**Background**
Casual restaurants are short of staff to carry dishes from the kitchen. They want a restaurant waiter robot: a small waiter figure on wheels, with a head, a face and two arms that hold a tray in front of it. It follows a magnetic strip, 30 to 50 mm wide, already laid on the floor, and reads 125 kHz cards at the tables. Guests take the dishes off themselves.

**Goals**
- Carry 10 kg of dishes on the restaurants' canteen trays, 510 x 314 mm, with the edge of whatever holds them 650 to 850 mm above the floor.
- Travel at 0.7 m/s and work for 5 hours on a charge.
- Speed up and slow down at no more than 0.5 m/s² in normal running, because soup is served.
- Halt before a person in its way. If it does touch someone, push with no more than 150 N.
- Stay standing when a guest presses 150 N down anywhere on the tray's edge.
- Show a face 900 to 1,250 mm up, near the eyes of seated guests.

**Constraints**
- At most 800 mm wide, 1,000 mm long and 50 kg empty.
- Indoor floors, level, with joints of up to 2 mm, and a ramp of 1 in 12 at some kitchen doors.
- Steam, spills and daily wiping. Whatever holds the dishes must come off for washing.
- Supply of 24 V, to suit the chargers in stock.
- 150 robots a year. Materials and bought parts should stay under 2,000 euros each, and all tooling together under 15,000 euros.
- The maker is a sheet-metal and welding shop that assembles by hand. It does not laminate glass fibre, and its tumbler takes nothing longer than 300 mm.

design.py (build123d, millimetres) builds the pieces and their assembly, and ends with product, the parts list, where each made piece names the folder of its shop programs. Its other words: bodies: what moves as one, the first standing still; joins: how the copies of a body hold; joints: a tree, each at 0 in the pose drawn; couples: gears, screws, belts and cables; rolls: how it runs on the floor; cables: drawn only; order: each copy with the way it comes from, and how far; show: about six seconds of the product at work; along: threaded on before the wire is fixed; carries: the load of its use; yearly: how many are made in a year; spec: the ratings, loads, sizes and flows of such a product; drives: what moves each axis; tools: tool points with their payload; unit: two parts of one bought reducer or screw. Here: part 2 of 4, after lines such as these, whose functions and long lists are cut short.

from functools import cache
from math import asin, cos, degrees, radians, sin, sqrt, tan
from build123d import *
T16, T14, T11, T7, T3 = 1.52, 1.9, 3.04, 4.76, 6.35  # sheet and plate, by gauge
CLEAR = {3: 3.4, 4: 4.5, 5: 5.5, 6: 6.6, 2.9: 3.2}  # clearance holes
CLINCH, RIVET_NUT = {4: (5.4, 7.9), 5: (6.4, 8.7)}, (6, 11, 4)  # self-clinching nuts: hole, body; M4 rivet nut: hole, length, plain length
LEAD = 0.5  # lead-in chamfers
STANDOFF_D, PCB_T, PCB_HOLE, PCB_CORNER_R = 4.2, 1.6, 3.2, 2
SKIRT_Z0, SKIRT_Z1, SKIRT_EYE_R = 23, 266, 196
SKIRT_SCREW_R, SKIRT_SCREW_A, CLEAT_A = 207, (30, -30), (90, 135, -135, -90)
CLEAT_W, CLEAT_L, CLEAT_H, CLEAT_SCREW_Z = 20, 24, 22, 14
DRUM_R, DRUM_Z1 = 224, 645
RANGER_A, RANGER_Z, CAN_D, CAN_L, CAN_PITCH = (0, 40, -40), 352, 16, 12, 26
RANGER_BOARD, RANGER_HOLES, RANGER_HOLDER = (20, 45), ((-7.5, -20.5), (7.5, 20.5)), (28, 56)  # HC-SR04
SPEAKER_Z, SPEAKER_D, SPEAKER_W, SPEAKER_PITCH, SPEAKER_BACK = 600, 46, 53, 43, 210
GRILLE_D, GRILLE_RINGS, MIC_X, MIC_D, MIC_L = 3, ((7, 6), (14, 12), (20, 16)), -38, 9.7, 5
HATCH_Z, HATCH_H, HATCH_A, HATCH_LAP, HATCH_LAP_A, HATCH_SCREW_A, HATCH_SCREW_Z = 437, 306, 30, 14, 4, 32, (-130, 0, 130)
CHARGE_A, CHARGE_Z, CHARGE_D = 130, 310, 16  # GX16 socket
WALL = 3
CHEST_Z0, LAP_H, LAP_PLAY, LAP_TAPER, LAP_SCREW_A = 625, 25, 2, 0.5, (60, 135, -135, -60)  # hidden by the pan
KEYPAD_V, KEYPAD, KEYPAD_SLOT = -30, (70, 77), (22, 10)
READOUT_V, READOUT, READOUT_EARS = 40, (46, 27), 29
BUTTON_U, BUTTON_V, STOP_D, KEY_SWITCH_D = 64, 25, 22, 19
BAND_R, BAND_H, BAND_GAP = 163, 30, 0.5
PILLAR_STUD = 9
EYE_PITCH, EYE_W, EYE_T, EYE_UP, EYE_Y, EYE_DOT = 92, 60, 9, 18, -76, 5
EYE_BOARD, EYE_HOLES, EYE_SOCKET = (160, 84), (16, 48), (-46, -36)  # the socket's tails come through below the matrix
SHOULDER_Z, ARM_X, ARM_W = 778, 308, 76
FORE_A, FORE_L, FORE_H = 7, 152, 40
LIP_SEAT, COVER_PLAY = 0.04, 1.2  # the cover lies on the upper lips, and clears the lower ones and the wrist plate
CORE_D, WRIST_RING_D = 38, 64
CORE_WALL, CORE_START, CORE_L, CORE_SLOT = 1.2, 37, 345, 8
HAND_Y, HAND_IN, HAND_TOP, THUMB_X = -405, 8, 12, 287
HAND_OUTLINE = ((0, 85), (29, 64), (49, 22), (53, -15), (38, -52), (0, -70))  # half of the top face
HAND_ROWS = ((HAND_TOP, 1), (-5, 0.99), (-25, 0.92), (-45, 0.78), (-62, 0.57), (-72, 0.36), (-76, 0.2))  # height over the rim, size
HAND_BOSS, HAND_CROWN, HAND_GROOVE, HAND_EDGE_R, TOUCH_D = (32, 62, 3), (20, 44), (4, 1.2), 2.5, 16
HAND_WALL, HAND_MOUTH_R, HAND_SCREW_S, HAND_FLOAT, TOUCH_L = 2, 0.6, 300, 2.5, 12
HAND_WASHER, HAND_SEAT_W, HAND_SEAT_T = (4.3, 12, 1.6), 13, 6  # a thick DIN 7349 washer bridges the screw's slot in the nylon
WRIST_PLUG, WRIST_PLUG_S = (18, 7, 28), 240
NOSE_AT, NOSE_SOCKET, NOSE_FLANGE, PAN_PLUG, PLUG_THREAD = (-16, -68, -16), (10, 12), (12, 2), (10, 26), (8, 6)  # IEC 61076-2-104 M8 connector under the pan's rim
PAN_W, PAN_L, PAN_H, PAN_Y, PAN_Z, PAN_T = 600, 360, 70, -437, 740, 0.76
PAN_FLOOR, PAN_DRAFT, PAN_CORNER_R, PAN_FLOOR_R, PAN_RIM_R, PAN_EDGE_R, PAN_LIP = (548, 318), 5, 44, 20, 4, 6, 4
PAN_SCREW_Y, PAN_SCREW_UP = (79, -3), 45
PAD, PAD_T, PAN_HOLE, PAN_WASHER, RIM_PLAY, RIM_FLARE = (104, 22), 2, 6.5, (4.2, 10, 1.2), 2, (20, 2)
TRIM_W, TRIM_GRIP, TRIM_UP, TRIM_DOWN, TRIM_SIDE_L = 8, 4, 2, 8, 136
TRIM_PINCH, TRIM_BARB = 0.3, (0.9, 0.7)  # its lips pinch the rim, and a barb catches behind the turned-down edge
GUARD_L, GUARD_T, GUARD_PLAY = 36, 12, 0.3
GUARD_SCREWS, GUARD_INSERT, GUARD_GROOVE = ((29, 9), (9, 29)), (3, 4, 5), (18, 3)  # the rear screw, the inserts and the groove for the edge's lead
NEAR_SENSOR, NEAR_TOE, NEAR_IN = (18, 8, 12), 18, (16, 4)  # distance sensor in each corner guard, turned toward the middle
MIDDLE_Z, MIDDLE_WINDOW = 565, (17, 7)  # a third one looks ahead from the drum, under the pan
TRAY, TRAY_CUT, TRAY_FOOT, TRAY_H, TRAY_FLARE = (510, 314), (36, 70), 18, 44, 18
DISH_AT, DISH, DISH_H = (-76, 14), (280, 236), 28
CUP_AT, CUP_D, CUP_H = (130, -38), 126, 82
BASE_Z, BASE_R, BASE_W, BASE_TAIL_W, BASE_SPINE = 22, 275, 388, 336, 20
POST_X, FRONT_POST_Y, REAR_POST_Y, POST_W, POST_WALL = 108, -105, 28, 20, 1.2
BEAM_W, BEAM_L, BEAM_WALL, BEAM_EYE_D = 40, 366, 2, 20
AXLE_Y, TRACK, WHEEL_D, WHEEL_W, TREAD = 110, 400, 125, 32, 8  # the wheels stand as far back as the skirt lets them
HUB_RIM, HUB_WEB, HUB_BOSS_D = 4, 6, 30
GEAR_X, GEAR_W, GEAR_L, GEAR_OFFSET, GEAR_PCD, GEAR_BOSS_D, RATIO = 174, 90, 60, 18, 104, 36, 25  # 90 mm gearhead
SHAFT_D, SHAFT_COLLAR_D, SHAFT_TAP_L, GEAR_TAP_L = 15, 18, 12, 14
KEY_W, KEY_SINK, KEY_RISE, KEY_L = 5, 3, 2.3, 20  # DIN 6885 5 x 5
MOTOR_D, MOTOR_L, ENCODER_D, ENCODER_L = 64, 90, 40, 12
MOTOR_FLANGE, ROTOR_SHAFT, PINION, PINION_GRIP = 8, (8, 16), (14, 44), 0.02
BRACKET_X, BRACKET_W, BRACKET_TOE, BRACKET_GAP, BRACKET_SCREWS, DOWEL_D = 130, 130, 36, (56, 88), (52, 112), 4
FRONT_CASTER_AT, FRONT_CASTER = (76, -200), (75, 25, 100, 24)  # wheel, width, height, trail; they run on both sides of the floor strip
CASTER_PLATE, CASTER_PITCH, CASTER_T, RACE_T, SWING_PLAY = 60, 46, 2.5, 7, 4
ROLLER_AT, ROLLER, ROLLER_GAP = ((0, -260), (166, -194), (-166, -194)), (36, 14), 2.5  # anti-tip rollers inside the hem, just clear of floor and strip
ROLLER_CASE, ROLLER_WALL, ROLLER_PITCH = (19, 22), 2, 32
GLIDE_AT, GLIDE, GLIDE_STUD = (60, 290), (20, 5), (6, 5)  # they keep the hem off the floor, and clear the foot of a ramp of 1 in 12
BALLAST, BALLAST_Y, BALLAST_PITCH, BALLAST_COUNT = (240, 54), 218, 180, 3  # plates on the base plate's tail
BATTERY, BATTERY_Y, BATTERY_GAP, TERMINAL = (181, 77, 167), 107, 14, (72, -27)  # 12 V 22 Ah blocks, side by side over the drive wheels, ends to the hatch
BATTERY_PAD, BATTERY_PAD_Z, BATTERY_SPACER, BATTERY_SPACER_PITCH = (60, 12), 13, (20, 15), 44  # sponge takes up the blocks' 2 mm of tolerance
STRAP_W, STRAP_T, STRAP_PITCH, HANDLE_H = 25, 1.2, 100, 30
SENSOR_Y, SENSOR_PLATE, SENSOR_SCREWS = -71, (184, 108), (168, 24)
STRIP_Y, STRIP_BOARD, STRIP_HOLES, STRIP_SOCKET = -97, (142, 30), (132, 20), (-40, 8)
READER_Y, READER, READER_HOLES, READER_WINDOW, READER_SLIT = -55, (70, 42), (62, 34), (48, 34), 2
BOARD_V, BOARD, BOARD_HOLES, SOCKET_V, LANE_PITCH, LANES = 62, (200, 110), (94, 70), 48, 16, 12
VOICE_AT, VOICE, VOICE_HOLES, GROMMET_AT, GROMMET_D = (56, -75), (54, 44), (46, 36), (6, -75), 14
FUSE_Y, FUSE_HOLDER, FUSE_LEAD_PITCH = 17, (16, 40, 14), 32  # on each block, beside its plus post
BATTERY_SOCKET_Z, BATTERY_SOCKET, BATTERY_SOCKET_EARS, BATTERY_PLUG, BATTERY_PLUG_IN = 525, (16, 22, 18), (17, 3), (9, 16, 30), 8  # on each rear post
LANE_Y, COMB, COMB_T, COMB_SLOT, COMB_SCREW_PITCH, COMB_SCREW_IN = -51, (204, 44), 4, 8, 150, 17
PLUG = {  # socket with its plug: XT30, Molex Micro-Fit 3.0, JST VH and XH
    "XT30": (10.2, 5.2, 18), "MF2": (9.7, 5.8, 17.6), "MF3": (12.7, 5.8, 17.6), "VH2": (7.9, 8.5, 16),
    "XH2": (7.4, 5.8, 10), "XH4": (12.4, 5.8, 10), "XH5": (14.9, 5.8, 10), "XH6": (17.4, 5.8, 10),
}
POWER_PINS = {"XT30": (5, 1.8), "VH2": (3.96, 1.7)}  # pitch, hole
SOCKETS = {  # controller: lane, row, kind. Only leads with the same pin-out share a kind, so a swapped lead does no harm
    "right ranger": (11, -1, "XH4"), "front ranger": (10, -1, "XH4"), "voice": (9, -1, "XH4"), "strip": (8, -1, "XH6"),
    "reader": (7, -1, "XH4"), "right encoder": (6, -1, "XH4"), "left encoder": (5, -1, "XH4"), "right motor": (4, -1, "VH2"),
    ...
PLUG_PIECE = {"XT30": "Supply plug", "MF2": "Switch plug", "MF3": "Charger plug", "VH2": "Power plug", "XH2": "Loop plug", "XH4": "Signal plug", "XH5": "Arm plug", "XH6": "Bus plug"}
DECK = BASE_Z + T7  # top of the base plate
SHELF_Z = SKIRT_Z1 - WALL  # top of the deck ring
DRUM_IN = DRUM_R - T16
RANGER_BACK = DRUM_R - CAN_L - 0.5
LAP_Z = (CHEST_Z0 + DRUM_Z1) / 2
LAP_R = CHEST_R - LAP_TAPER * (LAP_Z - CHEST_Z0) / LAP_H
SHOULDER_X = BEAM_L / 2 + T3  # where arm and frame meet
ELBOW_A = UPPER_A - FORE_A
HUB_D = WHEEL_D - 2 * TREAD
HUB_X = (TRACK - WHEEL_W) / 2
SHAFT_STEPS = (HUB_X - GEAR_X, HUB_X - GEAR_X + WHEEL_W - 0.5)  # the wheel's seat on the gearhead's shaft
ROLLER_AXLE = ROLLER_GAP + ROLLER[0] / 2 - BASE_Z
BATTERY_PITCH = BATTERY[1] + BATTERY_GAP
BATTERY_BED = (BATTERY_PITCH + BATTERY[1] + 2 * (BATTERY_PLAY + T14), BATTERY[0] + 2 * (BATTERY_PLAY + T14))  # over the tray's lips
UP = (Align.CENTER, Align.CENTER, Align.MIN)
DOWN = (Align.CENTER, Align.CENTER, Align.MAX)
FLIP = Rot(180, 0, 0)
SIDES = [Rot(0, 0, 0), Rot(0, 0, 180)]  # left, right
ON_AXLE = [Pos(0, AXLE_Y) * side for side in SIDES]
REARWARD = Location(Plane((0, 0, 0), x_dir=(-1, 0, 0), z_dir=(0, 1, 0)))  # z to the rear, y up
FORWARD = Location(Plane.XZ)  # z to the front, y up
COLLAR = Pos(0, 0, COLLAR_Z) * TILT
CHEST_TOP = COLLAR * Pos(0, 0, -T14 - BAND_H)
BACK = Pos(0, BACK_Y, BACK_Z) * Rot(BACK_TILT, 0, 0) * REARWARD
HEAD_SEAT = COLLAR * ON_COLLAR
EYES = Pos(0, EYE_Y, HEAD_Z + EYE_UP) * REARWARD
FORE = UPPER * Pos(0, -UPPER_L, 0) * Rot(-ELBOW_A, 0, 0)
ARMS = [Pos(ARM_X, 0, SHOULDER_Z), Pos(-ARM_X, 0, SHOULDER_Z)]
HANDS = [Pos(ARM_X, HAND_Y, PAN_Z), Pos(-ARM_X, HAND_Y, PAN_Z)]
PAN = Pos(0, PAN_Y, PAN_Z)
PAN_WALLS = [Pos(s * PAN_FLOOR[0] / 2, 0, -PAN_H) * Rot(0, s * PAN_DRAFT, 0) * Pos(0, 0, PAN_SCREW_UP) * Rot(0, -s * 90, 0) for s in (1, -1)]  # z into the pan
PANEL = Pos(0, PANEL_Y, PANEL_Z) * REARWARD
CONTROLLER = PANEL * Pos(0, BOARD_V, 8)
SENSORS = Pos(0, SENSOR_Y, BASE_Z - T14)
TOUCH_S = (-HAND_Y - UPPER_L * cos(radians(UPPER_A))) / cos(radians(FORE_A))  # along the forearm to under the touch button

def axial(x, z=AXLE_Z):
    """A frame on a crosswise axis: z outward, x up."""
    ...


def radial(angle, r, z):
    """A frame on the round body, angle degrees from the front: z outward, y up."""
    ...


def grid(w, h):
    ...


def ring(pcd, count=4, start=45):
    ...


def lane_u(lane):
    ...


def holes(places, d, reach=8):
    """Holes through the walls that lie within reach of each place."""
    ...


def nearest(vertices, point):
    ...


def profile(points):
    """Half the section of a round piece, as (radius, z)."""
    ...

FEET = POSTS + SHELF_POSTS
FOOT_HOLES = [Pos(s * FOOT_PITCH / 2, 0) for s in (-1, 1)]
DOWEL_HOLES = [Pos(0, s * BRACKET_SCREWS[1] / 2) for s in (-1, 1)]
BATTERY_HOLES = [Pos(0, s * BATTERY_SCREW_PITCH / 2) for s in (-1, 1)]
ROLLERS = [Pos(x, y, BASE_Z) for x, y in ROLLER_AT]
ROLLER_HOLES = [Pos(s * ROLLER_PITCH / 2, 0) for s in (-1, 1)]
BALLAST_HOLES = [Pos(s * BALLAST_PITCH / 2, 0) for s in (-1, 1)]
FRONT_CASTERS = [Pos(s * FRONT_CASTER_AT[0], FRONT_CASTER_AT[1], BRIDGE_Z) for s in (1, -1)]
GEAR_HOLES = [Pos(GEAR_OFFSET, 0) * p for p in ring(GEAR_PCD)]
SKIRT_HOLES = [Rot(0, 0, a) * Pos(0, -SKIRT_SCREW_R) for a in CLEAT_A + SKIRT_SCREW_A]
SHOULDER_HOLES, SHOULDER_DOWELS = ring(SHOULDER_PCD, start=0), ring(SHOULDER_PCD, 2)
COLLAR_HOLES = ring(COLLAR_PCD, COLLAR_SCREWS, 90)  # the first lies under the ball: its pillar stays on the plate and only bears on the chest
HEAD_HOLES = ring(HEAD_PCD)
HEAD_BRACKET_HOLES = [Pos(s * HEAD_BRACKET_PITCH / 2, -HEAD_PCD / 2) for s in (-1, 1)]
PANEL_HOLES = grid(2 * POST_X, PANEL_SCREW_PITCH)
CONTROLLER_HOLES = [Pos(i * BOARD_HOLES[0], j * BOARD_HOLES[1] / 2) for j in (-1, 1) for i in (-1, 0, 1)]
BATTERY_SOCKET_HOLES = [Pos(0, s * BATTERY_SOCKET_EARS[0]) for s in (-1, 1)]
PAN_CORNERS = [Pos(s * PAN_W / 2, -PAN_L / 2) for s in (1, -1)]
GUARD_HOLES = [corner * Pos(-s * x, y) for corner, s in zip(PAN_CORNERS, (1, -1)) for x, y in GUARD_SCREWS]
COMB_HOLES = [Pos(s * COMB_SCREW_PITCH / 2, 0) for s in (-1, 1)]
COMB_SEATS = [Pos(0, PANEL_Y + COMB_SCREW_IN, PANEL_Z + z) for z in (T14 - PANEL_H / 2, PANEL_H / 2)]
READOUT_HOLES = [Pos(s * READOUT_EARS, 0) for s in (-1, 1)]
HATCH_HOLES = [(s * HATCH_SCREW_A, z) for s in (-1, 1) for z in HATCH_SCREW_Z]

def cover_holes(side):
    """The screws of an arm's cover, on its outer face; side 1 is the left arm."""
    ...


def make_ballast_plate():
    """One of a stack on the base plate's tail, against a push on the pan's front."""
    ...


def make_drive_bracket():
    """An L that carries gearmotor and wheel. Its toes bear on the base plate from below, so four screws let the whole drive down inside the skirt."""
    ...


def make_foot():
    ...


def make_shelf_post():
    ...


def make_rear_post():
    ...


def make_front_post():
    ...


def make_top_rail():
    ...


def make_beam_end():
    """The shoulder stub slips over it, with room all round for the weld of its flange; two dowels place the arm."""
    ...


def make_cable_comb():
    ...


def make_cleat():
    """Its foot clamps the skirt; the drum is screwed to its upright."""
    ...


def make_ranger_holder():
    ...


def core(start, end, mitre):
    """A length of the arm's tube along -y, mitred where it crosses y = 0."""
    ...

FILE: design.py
def core_slot():
    """The touch button's lead runs down it as the hand slides on."""
    with BuildSketch() as slot:
        with Locations((0, -(CORE_L + TOUCH_S) / 2)):
            SlotCenterToCenter(CORE_L - TOUCH_S + CORE_SLOT, CORE_SLOT, rotation=90)
    return slot.sketch


def make_fore_core():
    with BuildPart() as tube:
        add(core(-CORE_D, CORE_L, ELBOW_A / 2))
        extrude(core_slot(), CORE_D, mode=Mode.SUBTRACT)
        holes([Pos(0, -HAND_SCREW_S, -CORE_D / 2)], RIVET_NUT[0])
    return tube.part


def make_wrist_plate():
    inside = T16 + COVER_PLAY
    with BuildPart() as plate:
        with BuildSketch():
            with Locations((-inside / 2, 0)):
                RectangleRounded(ARM_W - inside, 2 * (FORE_H - inside), 1.5)
            Circle(CORE_D / 2 + 0.15, mode=Mode.SUBTRACT)
        extrude(amount=T11)
    return plate.part


def make_wrist_ring():
    with BuildPart() as collar:
        Cylinder(WRIST_RING_D / 2, T7, align=UP)
        Hole(CORE_D / 2 + 0.15)
    return collar.part


def hand_body(inset):
    """A bowl with an egg-shaped flat top."""
    with BuildPart() as bowl:
        for z, size in HAND_ROWS:
            z = min(z, HAND_TOP - inset)
            if z < HAND_ROWS[-1][0] + inset:
                continue
            size -= inset / HAND_OUTLINE[3][0] * (1 if z > -30 else 1.4)
            with BuildSketch(Plane.XY.offset(z)):
                with BuildLine():
                    egg = [(-x, y) for x, y in HAND_OUTLINE[-2:0:-1]] + list(HAND_OUTLINE)
                    Spline(*[(x * size - HAND_IN, y * size) for x, y in egg[2:] + egg[:2]][::-1], periodic=True)
                make_face()
        loft()
    return bowl.part


def nose(side):
    """The seat of the pan's socket in a hand; side 1 is the left one."""
    return Pos(side * NOSE_AT[0], *NOSE_AT[1:]) * FORWARD


def oval(*rows):
    """A body on the back of the hand, through ellipses (width, length, height over it)."""
    with BuildPart() as body:
        for w, l, z in rows:
            with BuildSketch(Plane.XY.offset(HAND_TOP + z)):
                Ellipse(w / 2, l / 2)
        loft()
    return body.part


@cache
def make_left_hand():
    """Socketed on the arm's core; it can slide and turn there until it meets the pan. The pan's rim lies in its slot, and the pan's wall is screwed to its palm."""
    fore = HANDS[0].inverse() * ARMS[0] * FORE
    palm = HANDS[0].inverse() * PAN * PAN_WALLS[0] * Pos(0, 0, -PAD_T)
    thumb, screw = THUMB_X - ARM_X, fore * Pos(0, -HAND_SCREW_S, -CORE_D / 2) * FLIP
    (w, l, high), (groove, sunk) = HAND_BOSS, HAND_GROOVE

    def pan_seat(wall):
        with BuildPart() as seat:
            with Locations(palm * Pos(0, 0, -wall)):
                Box(200, 300, 80, align=UP)
            with Locations((thumb + wall, 0, -PAN_LIP - wall)):
                Box(80, 300, 40, align=(Align.MAX, Align.CENTER, Align.MIN))
            with BuildSketch(Plane.YZ.offset(PAN_W / 2 - ARM_X + RIM_PLAY + wall)):
                low, high, nose = -PAN_LIP - wall, RIM_PLAY + wall, HAND_OUTLINE[-1][1] - 1
                Polygon((nose, low - RIM_FLARE[1]), (nose + RIM_FLARE[0], low), (150, low), (150, high), (nose + RIM_FLARE[0], high), (nose, high + RIM_FLARE[1]), align=None)
            extrude(amount=80, dir=(-1, 0, 0))
        return seat.part

    def screw_slot(width, z):
        with BuildSketch(Plane(screw * Pos(0, 0, z))) as slot:
            SlotCenterToCenter(2 * HAND_FLOAT, width, rotation=90)
        return slot.sketch

    with BuildPart() as room:
        add(hand_body(HAND_WALL))
        add(pan_seat(HAND_WALL), mode=Mode.SUBTRACT)
        with Locations(fore * FORWARD):
            Cylinder(CORE_D / 2 + HAND_WALL + 0.2, CORE_L + HAND_WALL, align=UP, mode=Mode.SUBTRACT)
        with Locations((0, 0, HAND_TOP)):
            Cylinder(TOUCH_D / 2 + HAND_WALL, 40, align=DOWN, mode=Mode.SUBTRACT)
        add(oval(*[(w + 2 * (groove + HAND_WALL), l + 2 * (groove + HAND_WALL), z) for z in (-sunk - HAND_WALL, 0)]), mode=Mode.SUBTRACT)
        extrude(screw_slot(HAND_SEAT_W + 2 * HAND_WALL, 0), 40, mode=Mode.SUBTRACT)
        with Locations(*[palm * Pos(0, y, 0) for y in PAN_SCREW_Y]):
            Cylinder(5.5, 10, align=DOWN, mode=Mode.SUBTRACT)
    with BuildPart() as hand:
        add(hand_body(0))
        fillet(hand.faces().sort_by(Axis.Z)[-1].edges(), HAND_EDGE_R)
        add(oval((w + groove, l + groove, -sunk), (w + 2 * groove, l + 2 * groove, 0)), mode=Mode.SUBTRACT)
        add(oval((w, l, -sunk), (w - groove, l - 1.5 * groove, high / 2), (*HAND_CROWN, high)))
        add(room.part, mode=Mode.SUBTRACT)
        with Locations(nose(1)):
            Cylinder(NOSE_SOCKET[0] / 2 + HAND_WALL, NOSE_SOCKET[1], align=DOWN)
        add(pan_seat(0), mode=Mode.SUBTRACT)
        holes([fore * FORWARD], CORE_D - 4, CORE_L + 6)  # lets the powder out
        holes([fore * FORWARD], CORE_D + 0.4, CORE_L + 0.5)
        socket = hand.faces(Select.LAST).filter_by(GeomType.CYLINDER).sort_by(SortBy.AREA)[-1]
        fillet(socket.edges().sort_by(Axis.Y)[-1], HAND_MOUTH_R)  # a blunt lip where the socket runs out of the bowl
        holes([Pos(0, 0, HAND_TOP + HAND_BOSS[2])], TOUCH_D + 0.2, TOUCH_L)
        holes([Pos()], CORE_SLOT, 30)  # for the button's lead
        holes([nose(1)], NOSE_SOCKET[0] + 0.2, NOSE_SOCKET[1] + 1)
        extrude(screw_slot(CLEAR[5], 0), 10, both=True, mode=Mode.SUBTRACT)
        extrude(screw_slot(HAND_SEAT_W, HAND_SEAT_T), 30, mode=Mode.SUBTRACT)
        holes([palm * Pos(0, y, 0) for y in PAN_SCREW_Y], 5, 8)
    return hand.part


def make_right_hand():
    with BuildPart() as hand:
        mirror(make_left_hand(), Plane.YZ)
    return hand.part


def make_palm_pad():
    with BuildPart() as pad:
        with BuildSketch():
            RectangleRounded(PAD[1], PAD[0], 6)
        extrude(amount=-PAD_T)
        holes([Pos(0, y - sum(PAN_SCREW_Y) / 2) for y in PAN_SCREW_Y], CLEAR[4])
    return pad.part


# ================================================================ pan
def pan_body(inset):
    """What lies above the pan's underside (inset 0), or above its inside."""
    with BuildPart() as body:
        with BuildSketch(Plane.XY.offset(inset - PAN_H)):
            shrink = inset * tan(radians(45 - PAN_DRAFT / 2))
            RectangleRounded(PAN_FLOOR[0] - 2 * shrink, PAN_FLOOR[1] - 2 * shrink, PAN_CORNER_R - shrink)
        extrude(amount=PAN_H + 5, taper=-PAN_DRAFT)
        fillet(body.faces().sort_by(Axis.Z)[0].edges(), PAN_FLOOR_R - inset)
        with BuildSketch(Plane.XY.offset(inset - PAN_T)):
            Rectangle(PAN_W + 200, PAN_L + 200)
        extrude(amount=30)
        fillet(body.faces().filter_by(Plane.XY).sort_by(Axis.Z)[1].inner_wires()[0].edges(), PAN_RIM_R + inset)
    return body.part


def pan_rim(inset):
    """What lies under the flange and within its turned-down edge."""
    with BuildPart() as rim:
        with BuildSketch(Plane.XY.offset(-inset)):
            RectangleRounded(PAN_W - 2 * inset, PAN_L - 2 * inset, PAN_EDGE_R - inset)
        extrude(amount=-PAN_H)
        fillet(rim.faces().sort_by(Axis.Z)[-1].edges(), 2 - inset)
    return rim.part


def make_pan():
    """A caterer's pan with a turned-down rim. Its holes are marked from the hands and the corner guards, and drilled at assembly. Nothing is glued to it."""
    with BuildPart() as skin:
        add(pan_rim(PAN_T))
        with Locations((0, 0, -PAN_LIP)):
            Box(2 * PAN_W, 2 * PAN_L, PAN_H, align=DOWN)
        add(pan_body(0), mode=Mode.SUBTRACT)
    with BuildPart() as pan:
        add(pan_rim(0))
        add(skin.part, mode=Mode.SUBTRACT)
        add(pan_body(PAN_T), mode=Mode.SUBTRACT)
        holes([wall * Pos(0, y) for wall in PAN_WALLS for y in PAN_SCREW_Y], PAN_HOLE, 3)
        holes(GUARD_HOLES, CLEAR[3], 3)
    return pan.part


TRIM_OUT = TRIM_W - TRIM_GRIP
TRIM_SECTION = [
    (-TRIM_OUT, -TRIM_DOWN), (TRIM_GRIP, -TRIM_DOWN), (TRIM_GRIP, -PAN_LIP - TRIM_PINCH), (TRIM_BARB[0], TRIM_BARB[1] - PAN_LIP), (TRIM_BARB[0], -PAN_LIP), (0, -PAN_LIP),
    (0, 0), (TRIM_GRIP, -TRIM_PINCH), (TRIM_GRIP, TRIM_UP - 1), (TRIM_GRIP - 1, TRIM_UP), (1 - TRIM_OUT, TRIM_UP), (-TRIM_OUT, TRIM_UP - 1),
]


def trim(x0, x1, mitres):
    """Edge trim along x, its groove open to +y, mitred at the ends named (-1, 1)."""
    with BuildPart() as strip:
        with BuildSketch(Plane.YZ.offset(x0 - TRIM_W * (-1 in mitres))):
            Polygon(*TRIM_SECTION, align=None)
        extrude(amount=x1 - x0 + TRIM_W * len(mitres))
        for s in mitres:
            split(bisect_by=Plane((x1 if s > 0 else x0, 0, 0), z_dir=(s, 1, 0)), keep=Keep.BOTTOM)
    return strip.part


def make_front_trim():
    """A sensing edge: a push anywhere along it joins its two contact strips, and stops the drives."""
    return trim(-PAN_W / 2, PAN_W / 2, (-1, 1))


def make_left_trim():
    return trim(0, TRIM_SIDE_L, (-1,))


def make_right_trim():
    return trim(-TRIM_SIDE_L, 0, (1,))


def near_seat(side):
    """The face of the sensor in a corner guard, from the pan's corner; side 1 is the left one."""
    return Pos(-side * NEAR_IN[0], NEAR_IN[1], -TRIM_DOWN - GUARD_T / 2) * Rot(0, 0, -side * NEAR_TOE) * FORWARD


@cache
def make_right_corner_guard():
    """It houses a sensor that looks ahead at the height of the pan. It is screwed up against the flange, backs on the pan's wall, and lies wholly behind the sensing edge."""
    corner, lip = (Align.MIN, Align.MIN), TRIM_GRIP + GUARD_PLAY
    with BuildPart() as guard:
        with BuildSketch(Plane.XY.offset(-TRIM_DOWN)):
            RectangleRounded(GUARD_L, GUARD_L, 2, align=corner)
        extrude(amount=-GUARD_T)
        with BuildSketch(Plane((lip, lip, -TRIM_DOWN))):
            RectangleRounded(GUARD_L - lip, GUARD_L - lip, 2, align=corner)
            with Locations((GUARD_GROOVE[0] - lip, 0)):
                Rectangle(GUARD_GROOVE[1], 2 * GUARD_L, mode=Mode.SUBTRACT)
        extrude(amount=TRIM_DOWN - PAN_T)
        with Locations(PAN_CORNERS[1].inverse()):
            add(pan_body(0), mode=Mode.SUBTRACT)
        with Locations(near_seat(-1) * Pos(0, 0, -NEAR_SENSOR[2])):
            Box(NEAR_SENSOR[0] + 0.4, NEAR_SENSOR[1] + 0.4, GUARD_L, align=UP, mode=Mode.SUBTRACT)
        with Locations(Pos((near_seat(-1) * Pos(0, 0, 2 - NEAR_SENSOR[2])).position) * REARWARD):
            Cylinder((NEAR_SENSOR[1] - 1) / 2, GUARD_L, align=UP, mode=Mode.SUBTRACT)  # for the sensor's plug
        holes([Pos(*p) for p in GUARD_SCREWS], GUARD_INSERT[1], GUARD_INSERT[2] + 2)
    return guard.part


def make_left_corner_guard():
    with BuildPart() as guard:
        mirror(make_right_corner_guard(), Plane.YZ)
    return guard.part


# ================================================================ circuit boards, bare
def board(size, places):
    with BuildPart() as pcb:
        with BuildSketch():
            RectangleRounded(*size, PCB_CORNER_R)
        extrude(amount=PCB_T)
        holes(places, PCB_HOLE)
    return pcb.part


def make_controller_board():
    with BuildPart() as pcb:
        add(board(BOARD, CONTROLLER_HOLES))
        for power, (pitch, d) in POWER_PINS.items():
            holes([Pos(lane_u(lane) + s * pitch / 2, row * SOCKET_V) for lane, row, kind in SOCKETS.values() if kind == power for s in (-1, 1)], d)
    return pcb.part


def make_strip_board():
    return board(STRIP_BOARD, grid(*STRIP_HOLES))


def make_eye_board():
    return board(EYE_BOARD, grid(*EYE_HOLES))


# ================================================================ bought units
GEAR_BACK = -GEAR_L - MOTOR_L
MOTOR_LEAD = (MOTOR_D / 2 + 5, -GEAR_L - 32)  # x, z where the leads leave
ENCODER_LEAD = (ENCODER_D / 2 + 4, GEAR_BACK - 8)
KEY_AT = sum(SHAFT_STEPS) / 2


def make_gearhead():
    with BuildPart() as case:
        with BuildSketch():
            with Locations((GEAR_OFFSET, 0)):
                RectangleRounded(GEAR_W, GEAR_W, 6)
        extrude(amount=-GEAR_L)
        Cylinder(GEAR_BOSS_D / 2, 3, align=UP)
        holes([Pos(0, 0, -12)], 46, 7)
        holes([Pos()], SHAFT_COLLAR_D + 0.1, 12)
        holes([Pos(GEAR_OFFSET, 0, -GEAR_L)], PINION[0] + 0.1, GEAR_L - 12)
        holes(GEAR_HOLES + [Pos(0, 0, -GEAR_L) * p for p in GEAR_HOLES], 6, GEAR_TAP_L)
    return case.part


def keyway():
    """The floor of the key's pocket, on the +x side of the shaft."""
    with BuildSketch(Plane((SHAFT_D / 2 - KEY_SINK, 0, KEY_AT), x_dir=(0, 0, 1), z_dir=(1, 0, 0))) as slot:
        SlotOverall(KEY_L, KEY_W)
    return slot.sketch


def make_gearhead_shaft():
    """The wheel is keyed on it and screwed against its shoulder."""
    r, collar, (seat, end) = SHAFT_D / 2, SHAFT_COLLAR_D / 2, SHAFT_STEPS
    with BuildPart() as shaft:
        revolve(profile([(0, -14), (22, -14), (22, -6), (collar, -6), (collar, seat), (r, seat), (r, end - LEAD), (r - LEAD, end), (0, end)]), Axis.Z)
        extrude(keyway(), KEY_W, mode=Mode.SUBTRACT)
        holes([Pos(0, 0, end)], 5, SHAFT_TAP_L)
    return shaft.part


def make_pinion():
    """The gearhead's input. It is pressed on the motor's shaft, and goes into the gearhead with the motor."""
    with BuildPart() as pinion:
        with Locations((0, 0, -14.2)):
            Cylinder(PINION[0] / 2, PINION[1], align=DOWN)
        holes([Pos(0, 0, -GEAR_L)], ROTOR_SHAFT[0] - PINION_GRIP, ROTOR_SHAFT[1] + 1)
    return pinion.part


def make_motor():
    with BuildPart() as can:
        with BuildSketch(Plane((0, 0, -GEAR_L))):
            RectangleRounded(GEAR_W, GEAR_W, 6)
        extrude(amount=-MOTOR_FLANGE)
        with Locations((0, 0, -GEAR_L)):
            Cylinder(MOTOR_D / 2, MOTOR_L, align=DOWN)
        chamfer(can.edges().filter_by(GeomType.CIRCLE).sort_by(Axis.Z)[0], 3)
        with Locations(Pos(MOTOR_LEAD[0], 0, MOTOR_LEAD[1]) * Rot(0, 90, 0)):
            Cylinder(5, 8, align=DOWN)
        holes([Pos(0, 0, -GEAR_L - MOTOR_L / 2)], 46, MOTOR_L / 2 - 6)
        holes([Pos(0, 0, -GEAR_L)], ROTOR_SHAFT[0] + 0.1, MOTOR_L + 1)
        holes([Pos(0, 0, -GEAR_L) * p for p in ring(GEAR_PCD)], CLEAR[6], MOTOR_FLANGE)
    return can.part


def make_rotor():
    """Shaft, armature, commutator and the encoder's magnet."""
    r = ROTOR_SHAFT[0] / 2
    iron, brushes = (-GEAR_L - 10, GEAR_BACK + 22), GEAR_BACK + 10
    steps = [(r, ROTOR_SHAFT[1] - GEAR_L), (r, iron[0]), (22, iron[0]), (22, iron[1]), (9, iron[1]), (9, brushes), (r, brushes), (r, GEAR_BACK - 2), (10, GEAR_BACK - 2), (10, GEAR_BACK - 6)]
    with BuildPart() as rotor:
        revolve(profile([(0, steps[0][1]), *steps, (0, steps[-1][1])]), Axis.Z)
    return rotor.part


def make_encoder():
    with BuildPart() as cap:
        with Locations((0, 0, GEAR_BACK)):
            Cylinder(ENCODER_D / 2, ENCODER_L, align=DOWN)
            Cylinder(12, 8, align=DOWN, mode=Mode.SUBTRACT)
        with Locations((ENCODER_LEAD[0], 0, ENCODER_LEAD[1])):
            Box(8, 12, 6, align=(Align.MAX, Align.CENTER, Align.CENTER))
    return cap.part


def make_key():
    with BuildPart() as key:
        extrude(keyway(), KEY_W)
    return key.part


def make_wheel_hub():
    with BuildPart() as hub:
        Cylinder(HUB_D / 2, WHEEL_W)
        for s in (1, -1):
            web, face, boss, rim = s * HUB_WEB / 2, s * WHEEL_W / 2, HUB_BOSS_D / 2, HUB_D / 2 - HUB_RIM
            revolve(profile([(boss, face), (boss + 1, web), (rim - 1, web), (rim, face)]), Axis.Z, mode=Mode.SUBTRACT)
        Hole(SHAFT_D / 2 + 0.01)
        chamfer(hub.edges().filter_by(GeomType.CIRCLE).group_by(SortBy.RADIUS)[0], LEAD)
        Box(SHAFT_D / 2 + KEY_RISE, KEY_W, WHEEL_W, align=(Align.MIN, Align.CENTER, Align.CENTER), mode=Mode.SUBTRACT)
    return hub.part


def make_tyre():
    with BuildPart() as tyre:
        Cylinder(WHEEL_D / 2, WHEEL_W)
        fillet(tyre.edges().filter_by(GeomType.CIRCLE), 5)
        Hole(HUB_D / 2)
    return tyre.part


def caster_race():
    with BuildPart() as race:
        Cylinder(19, RACE_T, align=DOWN)
        Cylinder(5, RACE_T + 7, align=DOWN)
        with Locations((0, 0, -RACE_T - 6.1)):
            Cylinder(8, 2, align=DOWN)  # the king pin's head
    return race.part


def make_caster_plate():
    with BuildPart() as plate:
        with BuildSketch():
            RectangleRounded(CASTER_PLATE, CASTER_PLATE, 6)
        extrude(amount=-CASTER_T)
        add(caster_race())
        holes(grid(CASTER_PITCH, CASTER_PITCH), CLEAR[5])
    return plate.part


def caster_axle(caster):
    d, _, height, trail = caster
    return 0, trail, d / 2 - height


def make_caster_fork(caster):
    width, (_, trail, z) = caster[1], caster_axle(caster)
    with BuildPart() as fork:
        with Locations((0, 0, -RACE_T - 0.05)):
            Cylinder(width / 2 + 10, 6, align=DOWN)
        with BuildSketch(Plane.YZ.offset(width / 2 + 0.5), Plane.YZ.offset(-width / 2 - 2.5)):
            Polygon((-14, -RACE_T - 5), (trail - 7, z - 4), (trail + 8, z), (15, -RACE_T - 5), align=None)
            with Locations((trail, z)):
                Circle(8.5)
        extrude(amount=2)
        with Locations((0, trail, z)):
            Cylinder(3, width + 9, rotation=(0, 90, 0))
        holes([Pos()], 10.1, RACE_T + 8)
    return fork.part


def make_caster_wheel(caster):
    with BuildPart() as wheel:
        Cylinder(caster[0] / 2, caster[1])
        fillet(wheel.edges().filter_by(GeomType.CIRCLE), 6)
        Hole(3.05)
    return wheel.part


def make_roller_case():
    """A fixed castor that is let into the base plate from below."""
    (w, l), top = ROLLER_CASE, ROLLER_AXLE + ROLLER[0] / 2 + 1.5
    with BuildPart() as case:
        with BuildSketch():
            RectangleRounded(ROLLER_PITCH + 12, l, 6)
        extrude(amount=-ROLLER_WALL)
        with Locations((0, 0, top + ROLLER_WALL)):
            Box(w, l, top + ROLLER_WALL - ROLLER_AXLE + 5, align=DOWN)
        with Locations((0, 0, top)):
            Box(w - 2 * ROLLER_WALL, l, ROLLER[0], align=DOWN, mode=Mode.SUBTRACT)
        with Locations((0, 0, ROLLER_AXLE)):
            Cylinder(3, w, rotation=(0, 90, 0))
        holes(ROLLER_HOLES, CLEAR[4])
    return case.part


def make_tail_glide():
    with BuildPart() as glide:
        Cylinder(GLIDE[0] / 2, GLIDE[1], align=DOWN)
        fillet(glide.edges().sort_by(Axis.Z)[0], 4)
        Cylinder(GLIDE_STUD[0] / 2, GLIDE_STUD[1], align=UP)
    return glide.part


def make_battery():
    with BuildPart() as battery:
        Box(*BATTERY, align=UP)
        fillet(battery.edges(), 3)
        with Locations(*[(s * TERMINAL[0], TERMINAL[1], BATTERY[2]) for s in (-1, 1)]):
            Cylinder(6, 6, align=UP)  # M5 terminals with their lugs and screws
    return battery.part


def make_battery_strap():
    """Two bands round the block, and a handle from one to the other."""
    _, w, h = BATTERY
    with BuildPart() as strap:  # without its buckles
        with BuildSketch(*[Plane.YZ.offset(s * STRAP_PITCH / 2) for s in (-1, 1)]):
            with Locations((0, h / 2)):
                RectangleRounded(w + 2 * STRAP_T, h + 2 * STRAP_T, 3 + STRAP_T)
                RectangleRounded(w, h, 3, mode=Mode.SUBTRACT)
        extrude(amount=STRAP_W / 2, both=True)
        with BuildSketch(Plane(Pos(0, 0, h + STRAP_T) * FORWARD)):
            Ellipse(STRAP_PITCH / 2 + STRAP_T, HANDLE_H + STRAP_T)
            Ellipse(STRAP_PITCH / 2, HANDLE_H, mode=Mode.SUBTRACT)
            Rectangle(2 * STRAP_PITCH, 2 * HANDLE_H, align=(Align.CENTER, Align.MAX), mode=Mode.SUBTRACT)
        extrude(amount=STRAP_W / 2, both=True)
    return strap.part


def make_foam(*size):
    with BuildPart() as foam:
        Box(*size, align=UP)
    return foam.part


def battery_plug_section():
    """Two bevelled corners key it."""
    with BuildSketch() as section:
        Rectangle(*BATTERY_PLUG[:2])
        chamfer(section.vertices().group_by(Axis.Y)[0], 2.5)
    return section.sketch


def make_battery_socket():
    with BuildPart() as socket:
        Box(*BATTERY_SOCKET, align=UP)
        with BuildSketch():
            SlotCenterToCenter(2 * BATTERY_SOCKET_EARS[0], 12, rotation=90)
        extrude(amount=BATTERY_SOCKET_EARS[1])
        with BuildSketch(Plane.XY.offset(BATTERY_SOCKET[2])):
            add(battery_plug_section())
            offset(amount=-0.02)  # the grip of its sprung contacts
        extrude(amount=-BATTERY_PLUG_IN, mode=Mode.SUBTRACT)
        holes(BATTERY_SOCKET_HOLES, CLEAR[4])
    return socket.part


def make_battery_plug():
    with BuildPart() as plug:
        extrude(battery_plug_section(), BATTERY_PLUG[2])
        with BuildSketch(Plane.XY.offset(BATTERY_PLUG[2])):
            RectangleRounded(BATTERY_PLUG[0] + 4, BATTERY_PLUG[1] + 4, 3)
        extrude(amount=BATTERY_PLUG_IN + 2 - BATTERY_PLUG[2])  # the grip
    return plug.part


def make_terminal_boot():
    with BuildPart() as boot:  # 3 % under the terminal's size
        revolve(profile([(5.8, 0), (7.5, 0), (7.5, 6.5), (6.5, 7.5), (1.6, 7.5), (1.6, 6), (5.8, 6)]), Axis.Z)
    return boot.part

def make_plug(kind):
    w, d, h = PLUG[kind]  # the soldered socket and the plug that comes out of it as one piece
    with BuildPart() as plug:
        Box(w, d, 0.7 * h, align=UP)
        Box(w - 1.6, d - 1.6, h, align=UP)
        with Locations((0, d / 2 - 0.8, 0)):
            Box(w / 3, 1.6, 0.9 * h, align=UP)  # the key
    return plug.part


def make_wrist_plug():
    with BuildPart() as plug:  # both halves as one piece
        Box(*WRIST_PLUG, align=UP)
        with Locations((0, WRIST_PLUG[1] / 2, WRIST_PLUG[2] / 2)):
            Box(6, 4, 14)  # the latch
    return plug.part


def make_hand_socket():
    with BuildPart() as socket:  # without its key and contacts
        Cylinder(NOSE_SOCKET[0] / 2, NOSE_SOCKET[1], align=DOWN)
        Cylinder(NOSE_FLANGE[0] / 2, NOSE_FLANGE[1], align=UP)
        holes([Pos(0, 0, NOSE_FLANGE[1])], PLUG_THREAD[0], PLUG_THREAD[1] + 2)
    return socket.part


def make_pan_plug():
    (d, l), (screw, deep) = PAN_PLUG, PLUG_THREAD
    with BuildPart() as plug:
        revolve(profile([(0, -deep), (screw / 2, -deep), (screw / 2, 0), (d / 2, 0), (d / 2, l / 3), (d / 2 - 0.5, l / 3), (d / 2 - 1.5, l), (0, l)]), Axis.Z)
    return plug.part


def make_near_sensor():
    with BuildPart() as sensor:
        Box(*NEAR_SENSOR, align=DOWN)
        holes([Pos(s * NEAR_SENSOR[0] / 4, 0) for s in (-1, 1)], 5, 0.5)
    return sensor.part


def make_module(size, pitch, boxes):
    """A bought board with its larger parts, each (x, y, width, depth, height)."""
    with BuildPart() as module:
        add(board(size, grid(*pitch)))
        for x, y, *box in boxes:
            with Locations((x, y, PCB_T)):
                Box(*box, align=UP)
    return module.part


def make_ranger():
    with BuildPart() as ranger:
        Box(*RANGER_BOARD, PCB_T, align=DOWN)
        with Locations(*[(0, s * CAN_PITCH / 2) for s in (-1, 1)]):
            Cylinder(CAN_D / 2, CAN_L, align=UP)
        holes([Pos(0, s * CAN_PITCH / 2, CAN_L) for s in (-1, 1)], CAN_D - 3, 1)
        with Locations((0, -8, -PCB_T)):
            Box(12, 10, 6, align=DOWN)  # its plug, which points down
        holes([Pos(*p) for p in RANGER_HOLES], 2.4)
    return ranger.part


def make_speaker():
    with BuildPart() as speaker:
        with BuildSketch():
            RectangleRounded(SPEAKER_W, SPEAKER_W, 5)
        extrude(amount=-2)
        revolve(profile([(0, -2), (23, -2), (15, -10), (15, -18), (0, -18)]), Axis.Z)
        revolve(profile([(0, 0), (21, 0), (7, -7), (0, -5)]), Axis.Z, mode=Mode.SUBTRACT)
        with Locations((0, -18, -8)):
            Box(12, 10, 5)
        holes(grid(SPEAKER_PITCH, SPEAKER_PITCH), CLEAR[2.9])
    return speaker.part


def make_microphone():
    with BuildPart() as microphone:
        Cylinder(MIC_D / 2, MIC_L, align=UP)
    return microphone.part


def make_eye_matrix():
    with BuildPart() as matrix:
        Box(EYE_W, EYE_W, EYE_T, align=UP)
        with Locations((0, 0, EYE_T)), GridLocations(EYE_W / 8, EYE_W / 8, 8, 8):
            Cylinder(EYE_DOT / 2, 0.5, align=DOWN, mode=Mode.SUBTRACT)
    return matrix.part


def make_stop_button():
    with BuildPart() as button:
        revolve(profile([(0, -42), (10, -42), (10, -16), (STOP_D / 2, -16), (STOP_D / 2, 0), (15, 0), (15, 6), (10, 6), (10, 14), (20, 14), (20, 24), (0, 24)]), Axis.Z)
        fillet(button.edges().filter_by(GeomType.CIRCLE).sort_by(Axis.Z)[-1], 7)
    return button.part


def make_key_switch():
    with BuildPart() as switch:
        revolve(profile([(0, -30), (8, -30), (8, -16), (KEY_SWITCH_D / 2, -16), (KEY_SWITCH_D / 2, 0), (12, 0), (10, 4), (0, 4)]), Axis.Z)
        with BuildSketch(Plane.YZ):
            with Locations((0, 17)):
                Circle(10)
            with Locations((0, 6)):
                Rectangle(8, 8)
        extrude(amount=1, both=True)
    return switch.part


def make_charge_socket():
    with BuildPart() as socket:
        revolve(profile([(0, -18), (6, -18), (6, -11), (CHARGE_D / 2, -11), (CHARGE_D / 2, 0), (9.5, 0), (9.5, 2), (8, 2), (8, 7), (6.5, 7), (6.5, 0), (0, 0)]), Axis.Z)
        with PolarLocations(3.2, 3):
            Cylinder(0.75, 6, align=UP)
    return socket.part


def make_touch_button():
    with BuildPart() as button:
        Cylinder(TOUCH_D / 2, TOUCH_L + 1, align=UP)
        chamfer(button.edges().filter_by(GeomType.CIRCLE), 0.8)
    return button.part


def make_keypad():
    with BuildPart() as keypad:
        with BuildSketch():
            RectangleRounded(*KEYPAD, 4)
        extrude(amount=1)
        with BuildSketch():
            with GridLocations(20, 17, 3, 4):
                RectangleRounded(15, 12, 3)
        extrude(amount=2)
        Box(13, 6, 12, align=DOWN)
    return keypad.part


def make_readout():
    with BuildPart() as readout:
        with BuildSketch():
            RectangleRounded(2 * READOUT_EARS + 9, READOUT[1] + 5, 3)
        extrude(amount=2)
        with BuildSketch(Plane.XY.offset(4)):
            RectangleRounded(READOUT[0] - 1, READOUT[1] - 1, 3.5)
        extrude(amount=-22)
        holes(READOUT_HOLES, CLEAR[3])
    return readout.part


def make_fuse_holder():
    with BuildPart() as holder:
        Box(*FUSE_HOLDER, align=UP)
        with Locations((0, 0, FUSE_HOLDER[2])):
            Box(5.2, 19.2, 8, align=DOWN, mode=Mode.SUBTRACT)
    return holder.part


def make_fuse():
    with BuildPart() as fuse:
        Box(5.1, 19.1, 18, align=UP)  # ISO 8820-3 blade fuse
    return fuse.part


def make_grommet(d, t):
    with BuildPart() as grommet:
        revolve(profile([(d / 2 - 2, -1.5), (d / 2 + 2, -1.5), (d / 2 + 2, 0), (d / 2, 0), (d / 2, t), (d / 2 + 2, t), (d / 2 + 2, t + 1.5), (d / 2 - 2, t + 1.5)]), Axis.Z)
    return grommet.part


def tray_outline(z, inset):
    (w, l), (a, b) = (TRAY[0] / 2 - inset, TRAY[1] / 2 - inset), TRAY_CUT
    with BuildSketch(Plane.XY.offset(z)) as outline:
        Polygon((w - a, -l), (w, b - l), (w, l - b), (w - a, l), (a - w, l), (-w, l - b), (-w, b - l), (a - w, -l), align=None)
        fillet(outline.vertices(), 12)
    return outline.sketch


def make_serving_tray():
    with BuildPart() as tray:
        loft([tray_outline(TRAY_FOOT - 2, TRAY_FLARE), tray_outline(TRAY_H, 0)])
        loft([tray_outline(TRAY_FOOT, TRAY_FLARE + 1.5), tray_outline(TRAY_H, 3)], mode=Mode.SUBTRACT)
        extrude(tray_outline(0, 2 * TRAY_FLARE), TRAY_FOOT - 1, dir=(0, 0, 1))
        extrude(tray_outline(0, 2 * TRAY_FLARE + 2), TRAY_FOOT - 2, dir=(0, 0, 1), mode=Mode.SUBTRACT)
    return tray.part


def make_dish():
    wells = ((-78, 54, 100, 100, 30), (-52, -56, 152, 96, 30), (54, 56, 144, 100, 44), (82, -52, 96, 96, 44))  # x, y, width, length, corner
    with BuildPart() as dish:
        with BuildSketch(Plane.XY.offset(DISH_H)):
            RectangleRounded(*DISH, 36)
        extrude(amount=-4)
        for inset, mode in ((0, Mode.ADD), (2.5, Mode.SUBTRACT)):
            with BuildSketch(Plane.XY.offset(DISH_H)):
                for x, y, w, l, r in wells:
                    with Locations((x, y)):
                        RectangleRounded(w - 2 * inset, l - 2 * inset, r - inset)
            extrude(amount=inset - DISH_H, taper=25, mode=mode)
    return dish.part


def make_cup():
    r = CUP_D / 2
    with BuildPart() as cup:
        with BuildSketch(Plane.XZ) as half:
            Polygon((0, 0), (r - 8, 0), (r, CUP_H), (r - 3, CUP_H), (r - 10.6, 4), (0, 4), align=None)
            fillet(nearest(half.vertices(), (r - 8, 0)), 26)
            fillet(nearest(half.vertices(), (r - 10.6, 4)), 23)
        revolve(axis=Axis.Z)
    return cup.part


def make_cup_lid():
    r = CUP_D / 2
    with BuildPart() as lid:
        with BuildSketch(Plane.XZ):
            with BuildLine():
                Polyline((r - 6, -4), (r - 4, -4), (r - 4, 0), (r + 1, 0), (r + 1, 3))
                RadiusArc((r + 1, 3), (8, 17), -125)
                Polyline((8, 17), (12, 25), (9, 29), (0, 29), (0, 14))
                RadiusArc((0, 14), (r - 6, 2), 140)
                Line((r - 6, 2), (r - 6, -4))
            make_face()
        revolve(axis=Axis.Z)
    return lid.part


# ================================================================ standard parts
@cache
def make_cap_screw(d, length):
    head, key = {4: (7, 3), 5: (8.5, 4), 6: (10, 5)}[d]
    with BuildPart() as screw:
        revolve(profile([(0, -length), (0.38 * d, -length), (d / 2, 0.12 * d - length), (d / 2, 0), (head / 2, 0), (head / 2, 0.9 * d), (0.45 * head, d), (0, d)]), Axis.Z)
        with BuildSketch(Plane.XY.offset(d)):
            RegularPolygon(key / 2, 6, major_radius=False)
        extrude(amount=-0.55 * d, mode=Mode.SUBTRACT)
    return screw.part


def domed(d, length, head, height, tip):
    with BuildSketch(Plane.XZ) as half:
        with BuildLine():
            Polyline((0.2 * head, height), (0, height), (0, -length), (tip[0], -length), (d / 2, tip[1] - length), (d / 2, 0), (head / 2, 0), (head / 2, height - 0.46 * d))
            RadiusArc((head / 2, height - 0.46 * d), (0.2 * head, height), -0.8 * d)
        make_face()
    return half.sketch


@cache
def make_button_screw(d, length):
    with BuildPart() as screw:
        revolve(domed(d, length, 1.9 * d, 0.55 * d, (0.38 * d, 0.12 * d)), Axis.Z)
        with BuildSketch(Plane.XY.offset(0.55 * d)):
            RegularPolygon({3: 2, 4: 2.5, 5: 3, 6: 4}[d] / 2, 6, major_radius=False)
        extrude(amount=-0.33 * d, mode=Mode.SUBTRACT)
    return screw.part


@cache
def make_tapping_screw(d, length):
    with BuildPart() as screw:
        revolve(domed(d, length, 1.9 * d, 0.83 * d, (0.1 * d, 0.8 * d)), Axis.Z)
        with BuildSketch(Plane.XY.offset(0.83 * d)):
            Rectangle(d, 0.22 * d)
            Rectangle(0.22 * d, d)
        extrude(amount=-0.45 * d, mode=Mode.SUBTRACT)
    return screw.part


def make_nut(d, across, height):
    with BuildPart() as nut:
        with BuildSketch():
            RegularPolygon(across / 2, 6, major_radius=False)
        extrude(amount=height)
        Hole(d / 2)
    return nut.part


@cache
def make_lock_nut(d):
    across, steel, height = {3: (5.5, 2.4, 4), 4: (7, 3.2, 5), 6: (10, 5.2, 7)}[d]
    with BuildPart() as nut:
        add(make_nut(d, across, steel))
        with Locations((0, 0, steel)):
            Cone(0.47 * across, 0.4 * across, height - steel, align=UP)
        Hole(d / 2)
    return nut.part


def make_wing_nut():
    with BuildPart() as nut:  # DIN 315 M6
        Cone(6, 4.8, 7.8, align=UP)
        with BuildSketch(Plane.XZ):
            Polygon((4, 1.5), (15, 10.5), (15, 13.8), (10.2, 15.6), (4, 7.8), align=None)
            mirror(about=Plane.YZ)
        extrude(amount=1.2, both=True)
        Hole(3)
    return nut.part


@cache
def make_clinch_nut(d):
    with BuildPart() as nut:
        Cylinder(CLINCH[d][1] / 2, 2, align=UP)
        Cylinder(CLINCH[d][0] / 2, 0.9, align=DOWN)
        Hole(d / 2)
    return nut.part


def make_rivet_nut():
    d, length, plain = RIVET_NUT
    with BuildPart() as nut:  # without its flush head and the fold that setting raises behind the wall
        revolve(profile([(2.3, 0), (d / 2, 0), (d / 2, -length), (2, -length), (2, -plain), (2.3, -plain)]), Axis.Z)
    return nut.part


def make_sleeve(inside, outside, length, align=UP):
    """A washer, standoff or insert; with no inside, a dowel or rod."""
    with BuildPart() as sleeve:
        Cylinder(outside / 2, length, align=align)
        if inside:
            Hole(inside / 2)
        else:
            chamfer(sleeve.edges().filter_by(GeomType.CIRCLE), outside / 10)
    return sleeve.part


def make_pillar(stud):
    with BuildPart() as pillar:
        with BuildSketch():
            RegularPolygon(3.5, 6, major_radius=False)
        extrude(amount=BAND_H)
        if stud:
            Cylinder(2, stud, align=DOWN)
        holes([Pos(0, 0, BAND_H)], 4, 10)
    return pillar.part


# ================================================================ where the copies stand
def each(frames, places):
    return [frame * place for frame in frames for place in places]


def drives(x, places=(Pos(),)):
    return each([side * axial(x) for side in ON_AXLE], places)


MOTORS = [at * Pos(GEAR_OFFSET, 0) * Rot(0, 0, turn) for at, turn in zip(drives(GEAR_X), (90, -90))]  # leads to the front
BATTERY_TRAY = Pos(0, BATTERY_Y, SHELF_Z)
BATTERIES = [BATTERY_TRAY * Pos(s * BATTERY_PITCH / 2, 0, T14 + STRAP_T) * Rot(0, 0, 90) for s in (1, -1)]  # left, right; plus to the rear
GUARDS = each([PAN], PAN_CORNERS)
STRIP = SENSORS * Pos(0, STRIP_Y - SENSOR_Y, 6)
CARD_READER = SENSORS * Pos(0, READER_Y - SENSOR_Y, 6)
READER_SOCKET = (-lane_u(SOCKETS["reader"][0]), LANE_Y - READER_Y)
VOICE_MODULE = PANEL * Pos(*VOICE_AT, 8)
VOICE_SOCKETS = ((0, 16), (-20, -8), (-20, 8))  # controller, speaker, microphone
SPEAKER = radial(0, SPEAKER_BACK, SPEAKER_Z)
CHARGER = radial(CHARGE_A, DRUM_R, CHARGE_Z)
STOP, KEY_SWITCH = BACK * Pos(BUTTON_U, BUTTON_V), BACK * Pos(-BUTTON_U, BUTTON_V)
SERVING_TRAY = PAN * Pos(0, 0, PAN_T - PAN_H)
CUP = SERVING_TRAY * Pos(*CUP_AT, TRAY_FOOT)
SOCKET_AT = {name: CONTROLLER * Pos(lane_u(lane), row * SOCKET_V, PCB_T) for name, (lane, row, _) in SOCKETS.items()}
INSIDE = Pos(0, 0, -WALL) * FLIP
BEHIND = Pos(0, 0, -T14) * FLIP

AT = {
    "Drive bracket": each(ON_AXLE, [Pos(BRACKET_X, 0, BASE_Z)]),
    "Bracket dowel": each(ON_AXLE, [Pos(BRACKET_X, 0, BASE_Z - 5) * p for p in DOWEL_HOLES]),
    "Bracket screw": each(ON_AXLE, [Pos(BRACKET_X, 0, BASE_Z - T7) * p * FLIP for p in grid(*BRACKET_SCREWS)]),
    "Gearhead screw": drives(GEAR_X + T7, GEAR_HOLES),
    "Motor screw": drives(GEAR_X - GEAR_L - MOTOR_FLANGE, [p * FLIP for p in GEAR_HOLES]),
    "Wheel screw": drives(HUB_X + WHEEL_W + 1.5),
    "Caster screw": each(FRONT_CASTERS, [Pos(0, 0, -CASTER_T) * p * FLIP for p in grid(CASTER_PITCH, CASTER_PITCH)]),
    "Caster nut": each(FRONT_CASTERS, [Pos(0, 0, T11) * p for p in grid(CASTER_PITCH, CASTER_PITCH)]),
    "Roller screw": each(ROLLERS, [Pos(0, 0, -ROLLER_WALL) * p * FLIP for p in ROLLER_HOLES]),
    "Ballast plate": [Pos(0, BALLAST_Y, DECK + i * T3) for i in range(BALLAST_COUNT)],
    "Ballast screw": each([Pos(0, BALLAST_Y, DECK + BALLAST_COUNT * T3)], BALLAST_HOLES),
    "Fuse holder": each(BATTERIES, [Pos(TERMINAL[0], FUSE_Y, BATTERY[2])]),
    "Battery socket": [Pos(s * POST_X, REAR_POST_Y + POST_W / 2, BATTERY_SOCKET_Z) * REARWARD for s in (1, -1)],
    "Battery pad": each(each([BATTERY_TRAY], SIDES), [radial(90, T14 - BATTERY_BED[0] / 2, BATTERY_PAD_Z), *[Pos(s * BATTERY_PITCH / 2, 0) * radial(0, T14 - BATTERY_BED[1] / 2, BATTERY_PAD_Z) for s in (-1, 1)]]),
    "Battery spacer": [BATTERY_TRAY * Pos(0, s * BATTERY_SPACER_PITCH / 2, T14) for s in (-1, 1)],
    "Battery tray screw": each([BATTERY_TRAY * Pos(0, 0, T14)], BATTERY_HOLES),
    "Terminal boot": each(BATTERIES, [Pos(s * TERMINAL[0], TERMINAL[1], BATTERY[2]) for s in (-1, 1)]),
    "Sensor plate screw": each([SENSORS], [p * FLIP for p in grid(*SENSOR_SCREWS)]),
    "Short standoff": each([STRIP * Pos(0, 0, -6)], grid(*STRIP_HOLES)) + each([CARD_READER * Pos(0, 0, -6)], grid(*READER_HOLES)),
    "Standoff": each([CONTROLLER * Pos(0, 0, -8)], CONTROLLER_HOLES) + each([VOICE_MODULE * Pos(0, 0, -8)], grid(*VOICE_HOLES)) + each([EYES * Pos(0, 0, PCB_T + 8) * FLIP], grid(*EYE_HOLES)),
    "Foot screw": each([Pos(0, 0, DECK + T7) * foot for foot in FEET], FOOT_HOLES),
    "Shoulder dowel": each(SIDES, [axial(BEAM_L / 2, SHOULDER_Z) * p for p in SHOULDER_DOWELS]),
    "Shoulder screw": each(SIDES, [axial(SHOULDER_X + T7, SHOULDER_Z) * p for p in SHOULDER_HOLES]),
    "Panel screw": each([PANEL * Pos(0, 0, T14)], PANEL_HOLES),
    "Rivet nut": each([PANEL], PANEL_HOLES) + each(ARMS, [FORE * Pos(0, -HAND_SCREW_S, 0.05 - CORE_D / 2) * FLIP]),
    "Panel nut": each(COMB_SEATS, [p * BEHIND for p in COMB_HOLES]),
    "Comb screw": each(COMB_SEATS, [Pos(0, 0, COMB_T) * p for p in COMB_HOLES]),
    **{piece: [SOCKET_AT[name] for name, socket in SOCKETS.items() if socket[2] == kind] for kind, piece in PLUG_PIECE.items()},
    "Cleat screw": each([Pos(0, 0, SKIRT_Z1 + T11)], SKIRT_HOLES[:len(CLEAT_A)]),
    "Skirt screw": each([Pos(0, 0, SKIRT_Z1)], SKIRT_HOLES[len(CLEAT_A):]),
    "Drum nut": [radial(a, sqrt(DRUM_IN**2 - CLINCH[4][1] ** 2 / 4), z) * FLIP for a, z in [(180 + a, HATCH_Z + z) for a, z in HATCH_HOLES] + [(a, LAP_Z) for a in LAP_SCREW_A]],
    "Drum screw": [radial(a, DRUM_R, SKIRT_Z1 + CLEAT_SCREW_Z) for a in CLEAT_A],
    "Ranger": [radial(a, RANGER_BACK, RANGER_Z) for a in RANGER_A],
    "Ranger screw": [radial(a, RANGER_BACK - PCB_T, RANGER_Z) * Pos(*p) * FLIP for a in RANGER_A for p in RANGER_HOLES],
    "Speaker screw": each([SPEAKER * Pos(0, 0, -2)], [p * FLIP for p in grid(SPEAKER_PITCH, SPEAKER_PITCH)]),
    "Hatch screw": [radial(180 + a, DRUM_R + T16, HATCH_Z + z) for a, z in HATCH_HOLES],
    "Chest screw": [radial(a, LAP_R + 0.02, LAP_Z) for a in LAP_SCREW_A],
    "Pillar": each([CHEST_TOP], COLLAR_HOLES[1:]),
    "Pillar nut": each([CHEST_TOP], [p * INSIDE for p in COLLAR_HOLES[1:]]),
    "Readout screw": each([BACK * Pos(0, READOUT_V, 2)], READOUT_HOLES),
    "Readout nut": each([BACK * Pos(0, READOUT_V)], [p * INSIDE for p in READOUT_HOLES]),
    "Collar screw": each([COLLAR], COLLAR_HOLES),
    "Head screw": each([HEAD_SEAT], [p * BEHIND for p in HEAD_HOLES]),
    "Head nut": each([HEAD_SEAT * Pos(0, 0, WALL)], HEAD_HOLES),
    "Head bracket screw": each([HEAD_SEAT], [p * BEHIND for p in HEAD_BRACKET_HOLES]),
    "Head bracket nut": each([HEAD_SEAT * Pos(0, 0, WALL + T14)], HEAD_BRACKET_HOLES),
    "Cover screw": each(ARMS[:1], cover_holes(1)) + each(ARMS[1:], cover_holes(-1)),
    "Hand washer": each(ARMS, [FORE * Pos(0, -HAND_SCREW_S, -CORE_D / 2 - HAND_SEAT_T) * FLIP]),
    "Touch button": each(HANDS, [Pos(0, 0, HAND_TOP + HAND_BOSS[2] - TOUCH_L)]),
    "Palm insert": [PAN * wall * Pos(0, y, -PAD_T) for wall in PAN_WALLS for y in PAN_SCREW_Y],
    "Pan washer": [PAN * wall * Pos(0, y, PAN_T) for wall in PAN_WALLS for y in PAN_SCREW_Y],
    "Wrist plug": each(ARMS, [FORE * Pos(0, -WRIST_PLUG_S, 0) * FORWARD]),
    "Hand socket": [hand * nose(s) for hand, s in zip(HANDS, (1, -1))],
    "Guard insert": each([PAN * Pos(0, 0, -PAN_T)], GUARD_HOLES),
    "Guard screw": each([PAN], GUARD_HOLES),
    "Near sensor": [guard * near_seat(s) for guard, s in zip(GUARDS, (1, -1))] + [radial(0, sqrt(DRUM_IN**2 - NEAR_SENSOR[0] ** 2 / 4), MIDDLE_Z)],
}
AT["Bus plug"] = [STRIP * Pos(*STRIP_SOCKET, PCB_T), EYES * Pos(*EYE_SOCKET, PCB_T), *AT["Bus plug"]]
AT["Rivet nut"] += each(AT["Battery socket"], BATTERY_SOCKET_HOLES)
AT["Battery socket screw"] = each(AT["Battery socket"], [Pos(0, 0, BATTERY_SOCKET_EARS[1]) * p for p in BATTERY_SOCKET_HOLES])
AT["Battery plug"] = each(AT["Battery socket"], [Pos(0, 0, BATTERY_SOCKET[2] - BATTERY_PLUG_IN)])
AT["Pan plug"] = each(AT["Hand socket"], [Pos(0, 0, NOSE_FLANGE[1])])
AT["Hand screw"] = each(AT["Hand washer"], [Pos(0, 0, HAND_WASHER[2])])
AT["Pan screw"] = each(AT["Pan washer"], [Pos(0, 0, PAN_WASHER[2])])
AT["Board screw"] = each(AT["Short standoff"], [Pos(0, 0, 6 + PCB_T)]) + each(AT["Standoff"], [Pos(0, 0, 8 + PCB_T)])

if __name__ == "__main__":
    drive_bracket, hub, tyre, key = make_drive_bracket(), make_wheel_hub(), make_tyre(), make_key()
    gearhead, gearhead_shaft, motor, rotor, encoder = make_gearhead(), make_gearhead_shaft(), make_motor(), make_rotor(), make_encoder()
    caster_plate, caster_fork, caster_wheel = make_caster_plate(), make_caster_fork(FRONT_CASTER), make_caster_wheel(FRONT_CASTER)
    roller_case, roller, glide, ballast = make_roller_case(), make_caster_wheel(ROLLER), make_tail_glide(), make_ballast_plate()
    battery, strap, fuse_holder, fuse, battery_socket, battery_plug = make_battery(), make_battery_strap(), make_fuse_holder(), make_fuse(), make_battery_socket(), make_battery_plug()
    shelf_post, hand_socket, pan_plug, guard_insert = make_shelf_post(), make_hand_socket(), make_pan_plug(), make_sleeve(*GUARD_INSERT, DOWN)
    foot, rear_post, front_post, top_rail, beam_end, comb, cleat = make_foot(), make_rear_post(), make_front_post(), make_top_rail(), make_beam_end(), make_cable_comb(), make_cleat()
    ranger_holder, ranger, matrix, pillar, rivet_nut = make_ranger_holder(), make_ranger(), make_eye_matrix(), make_pillar(PILLAR_STUD), make_rivet_nut()
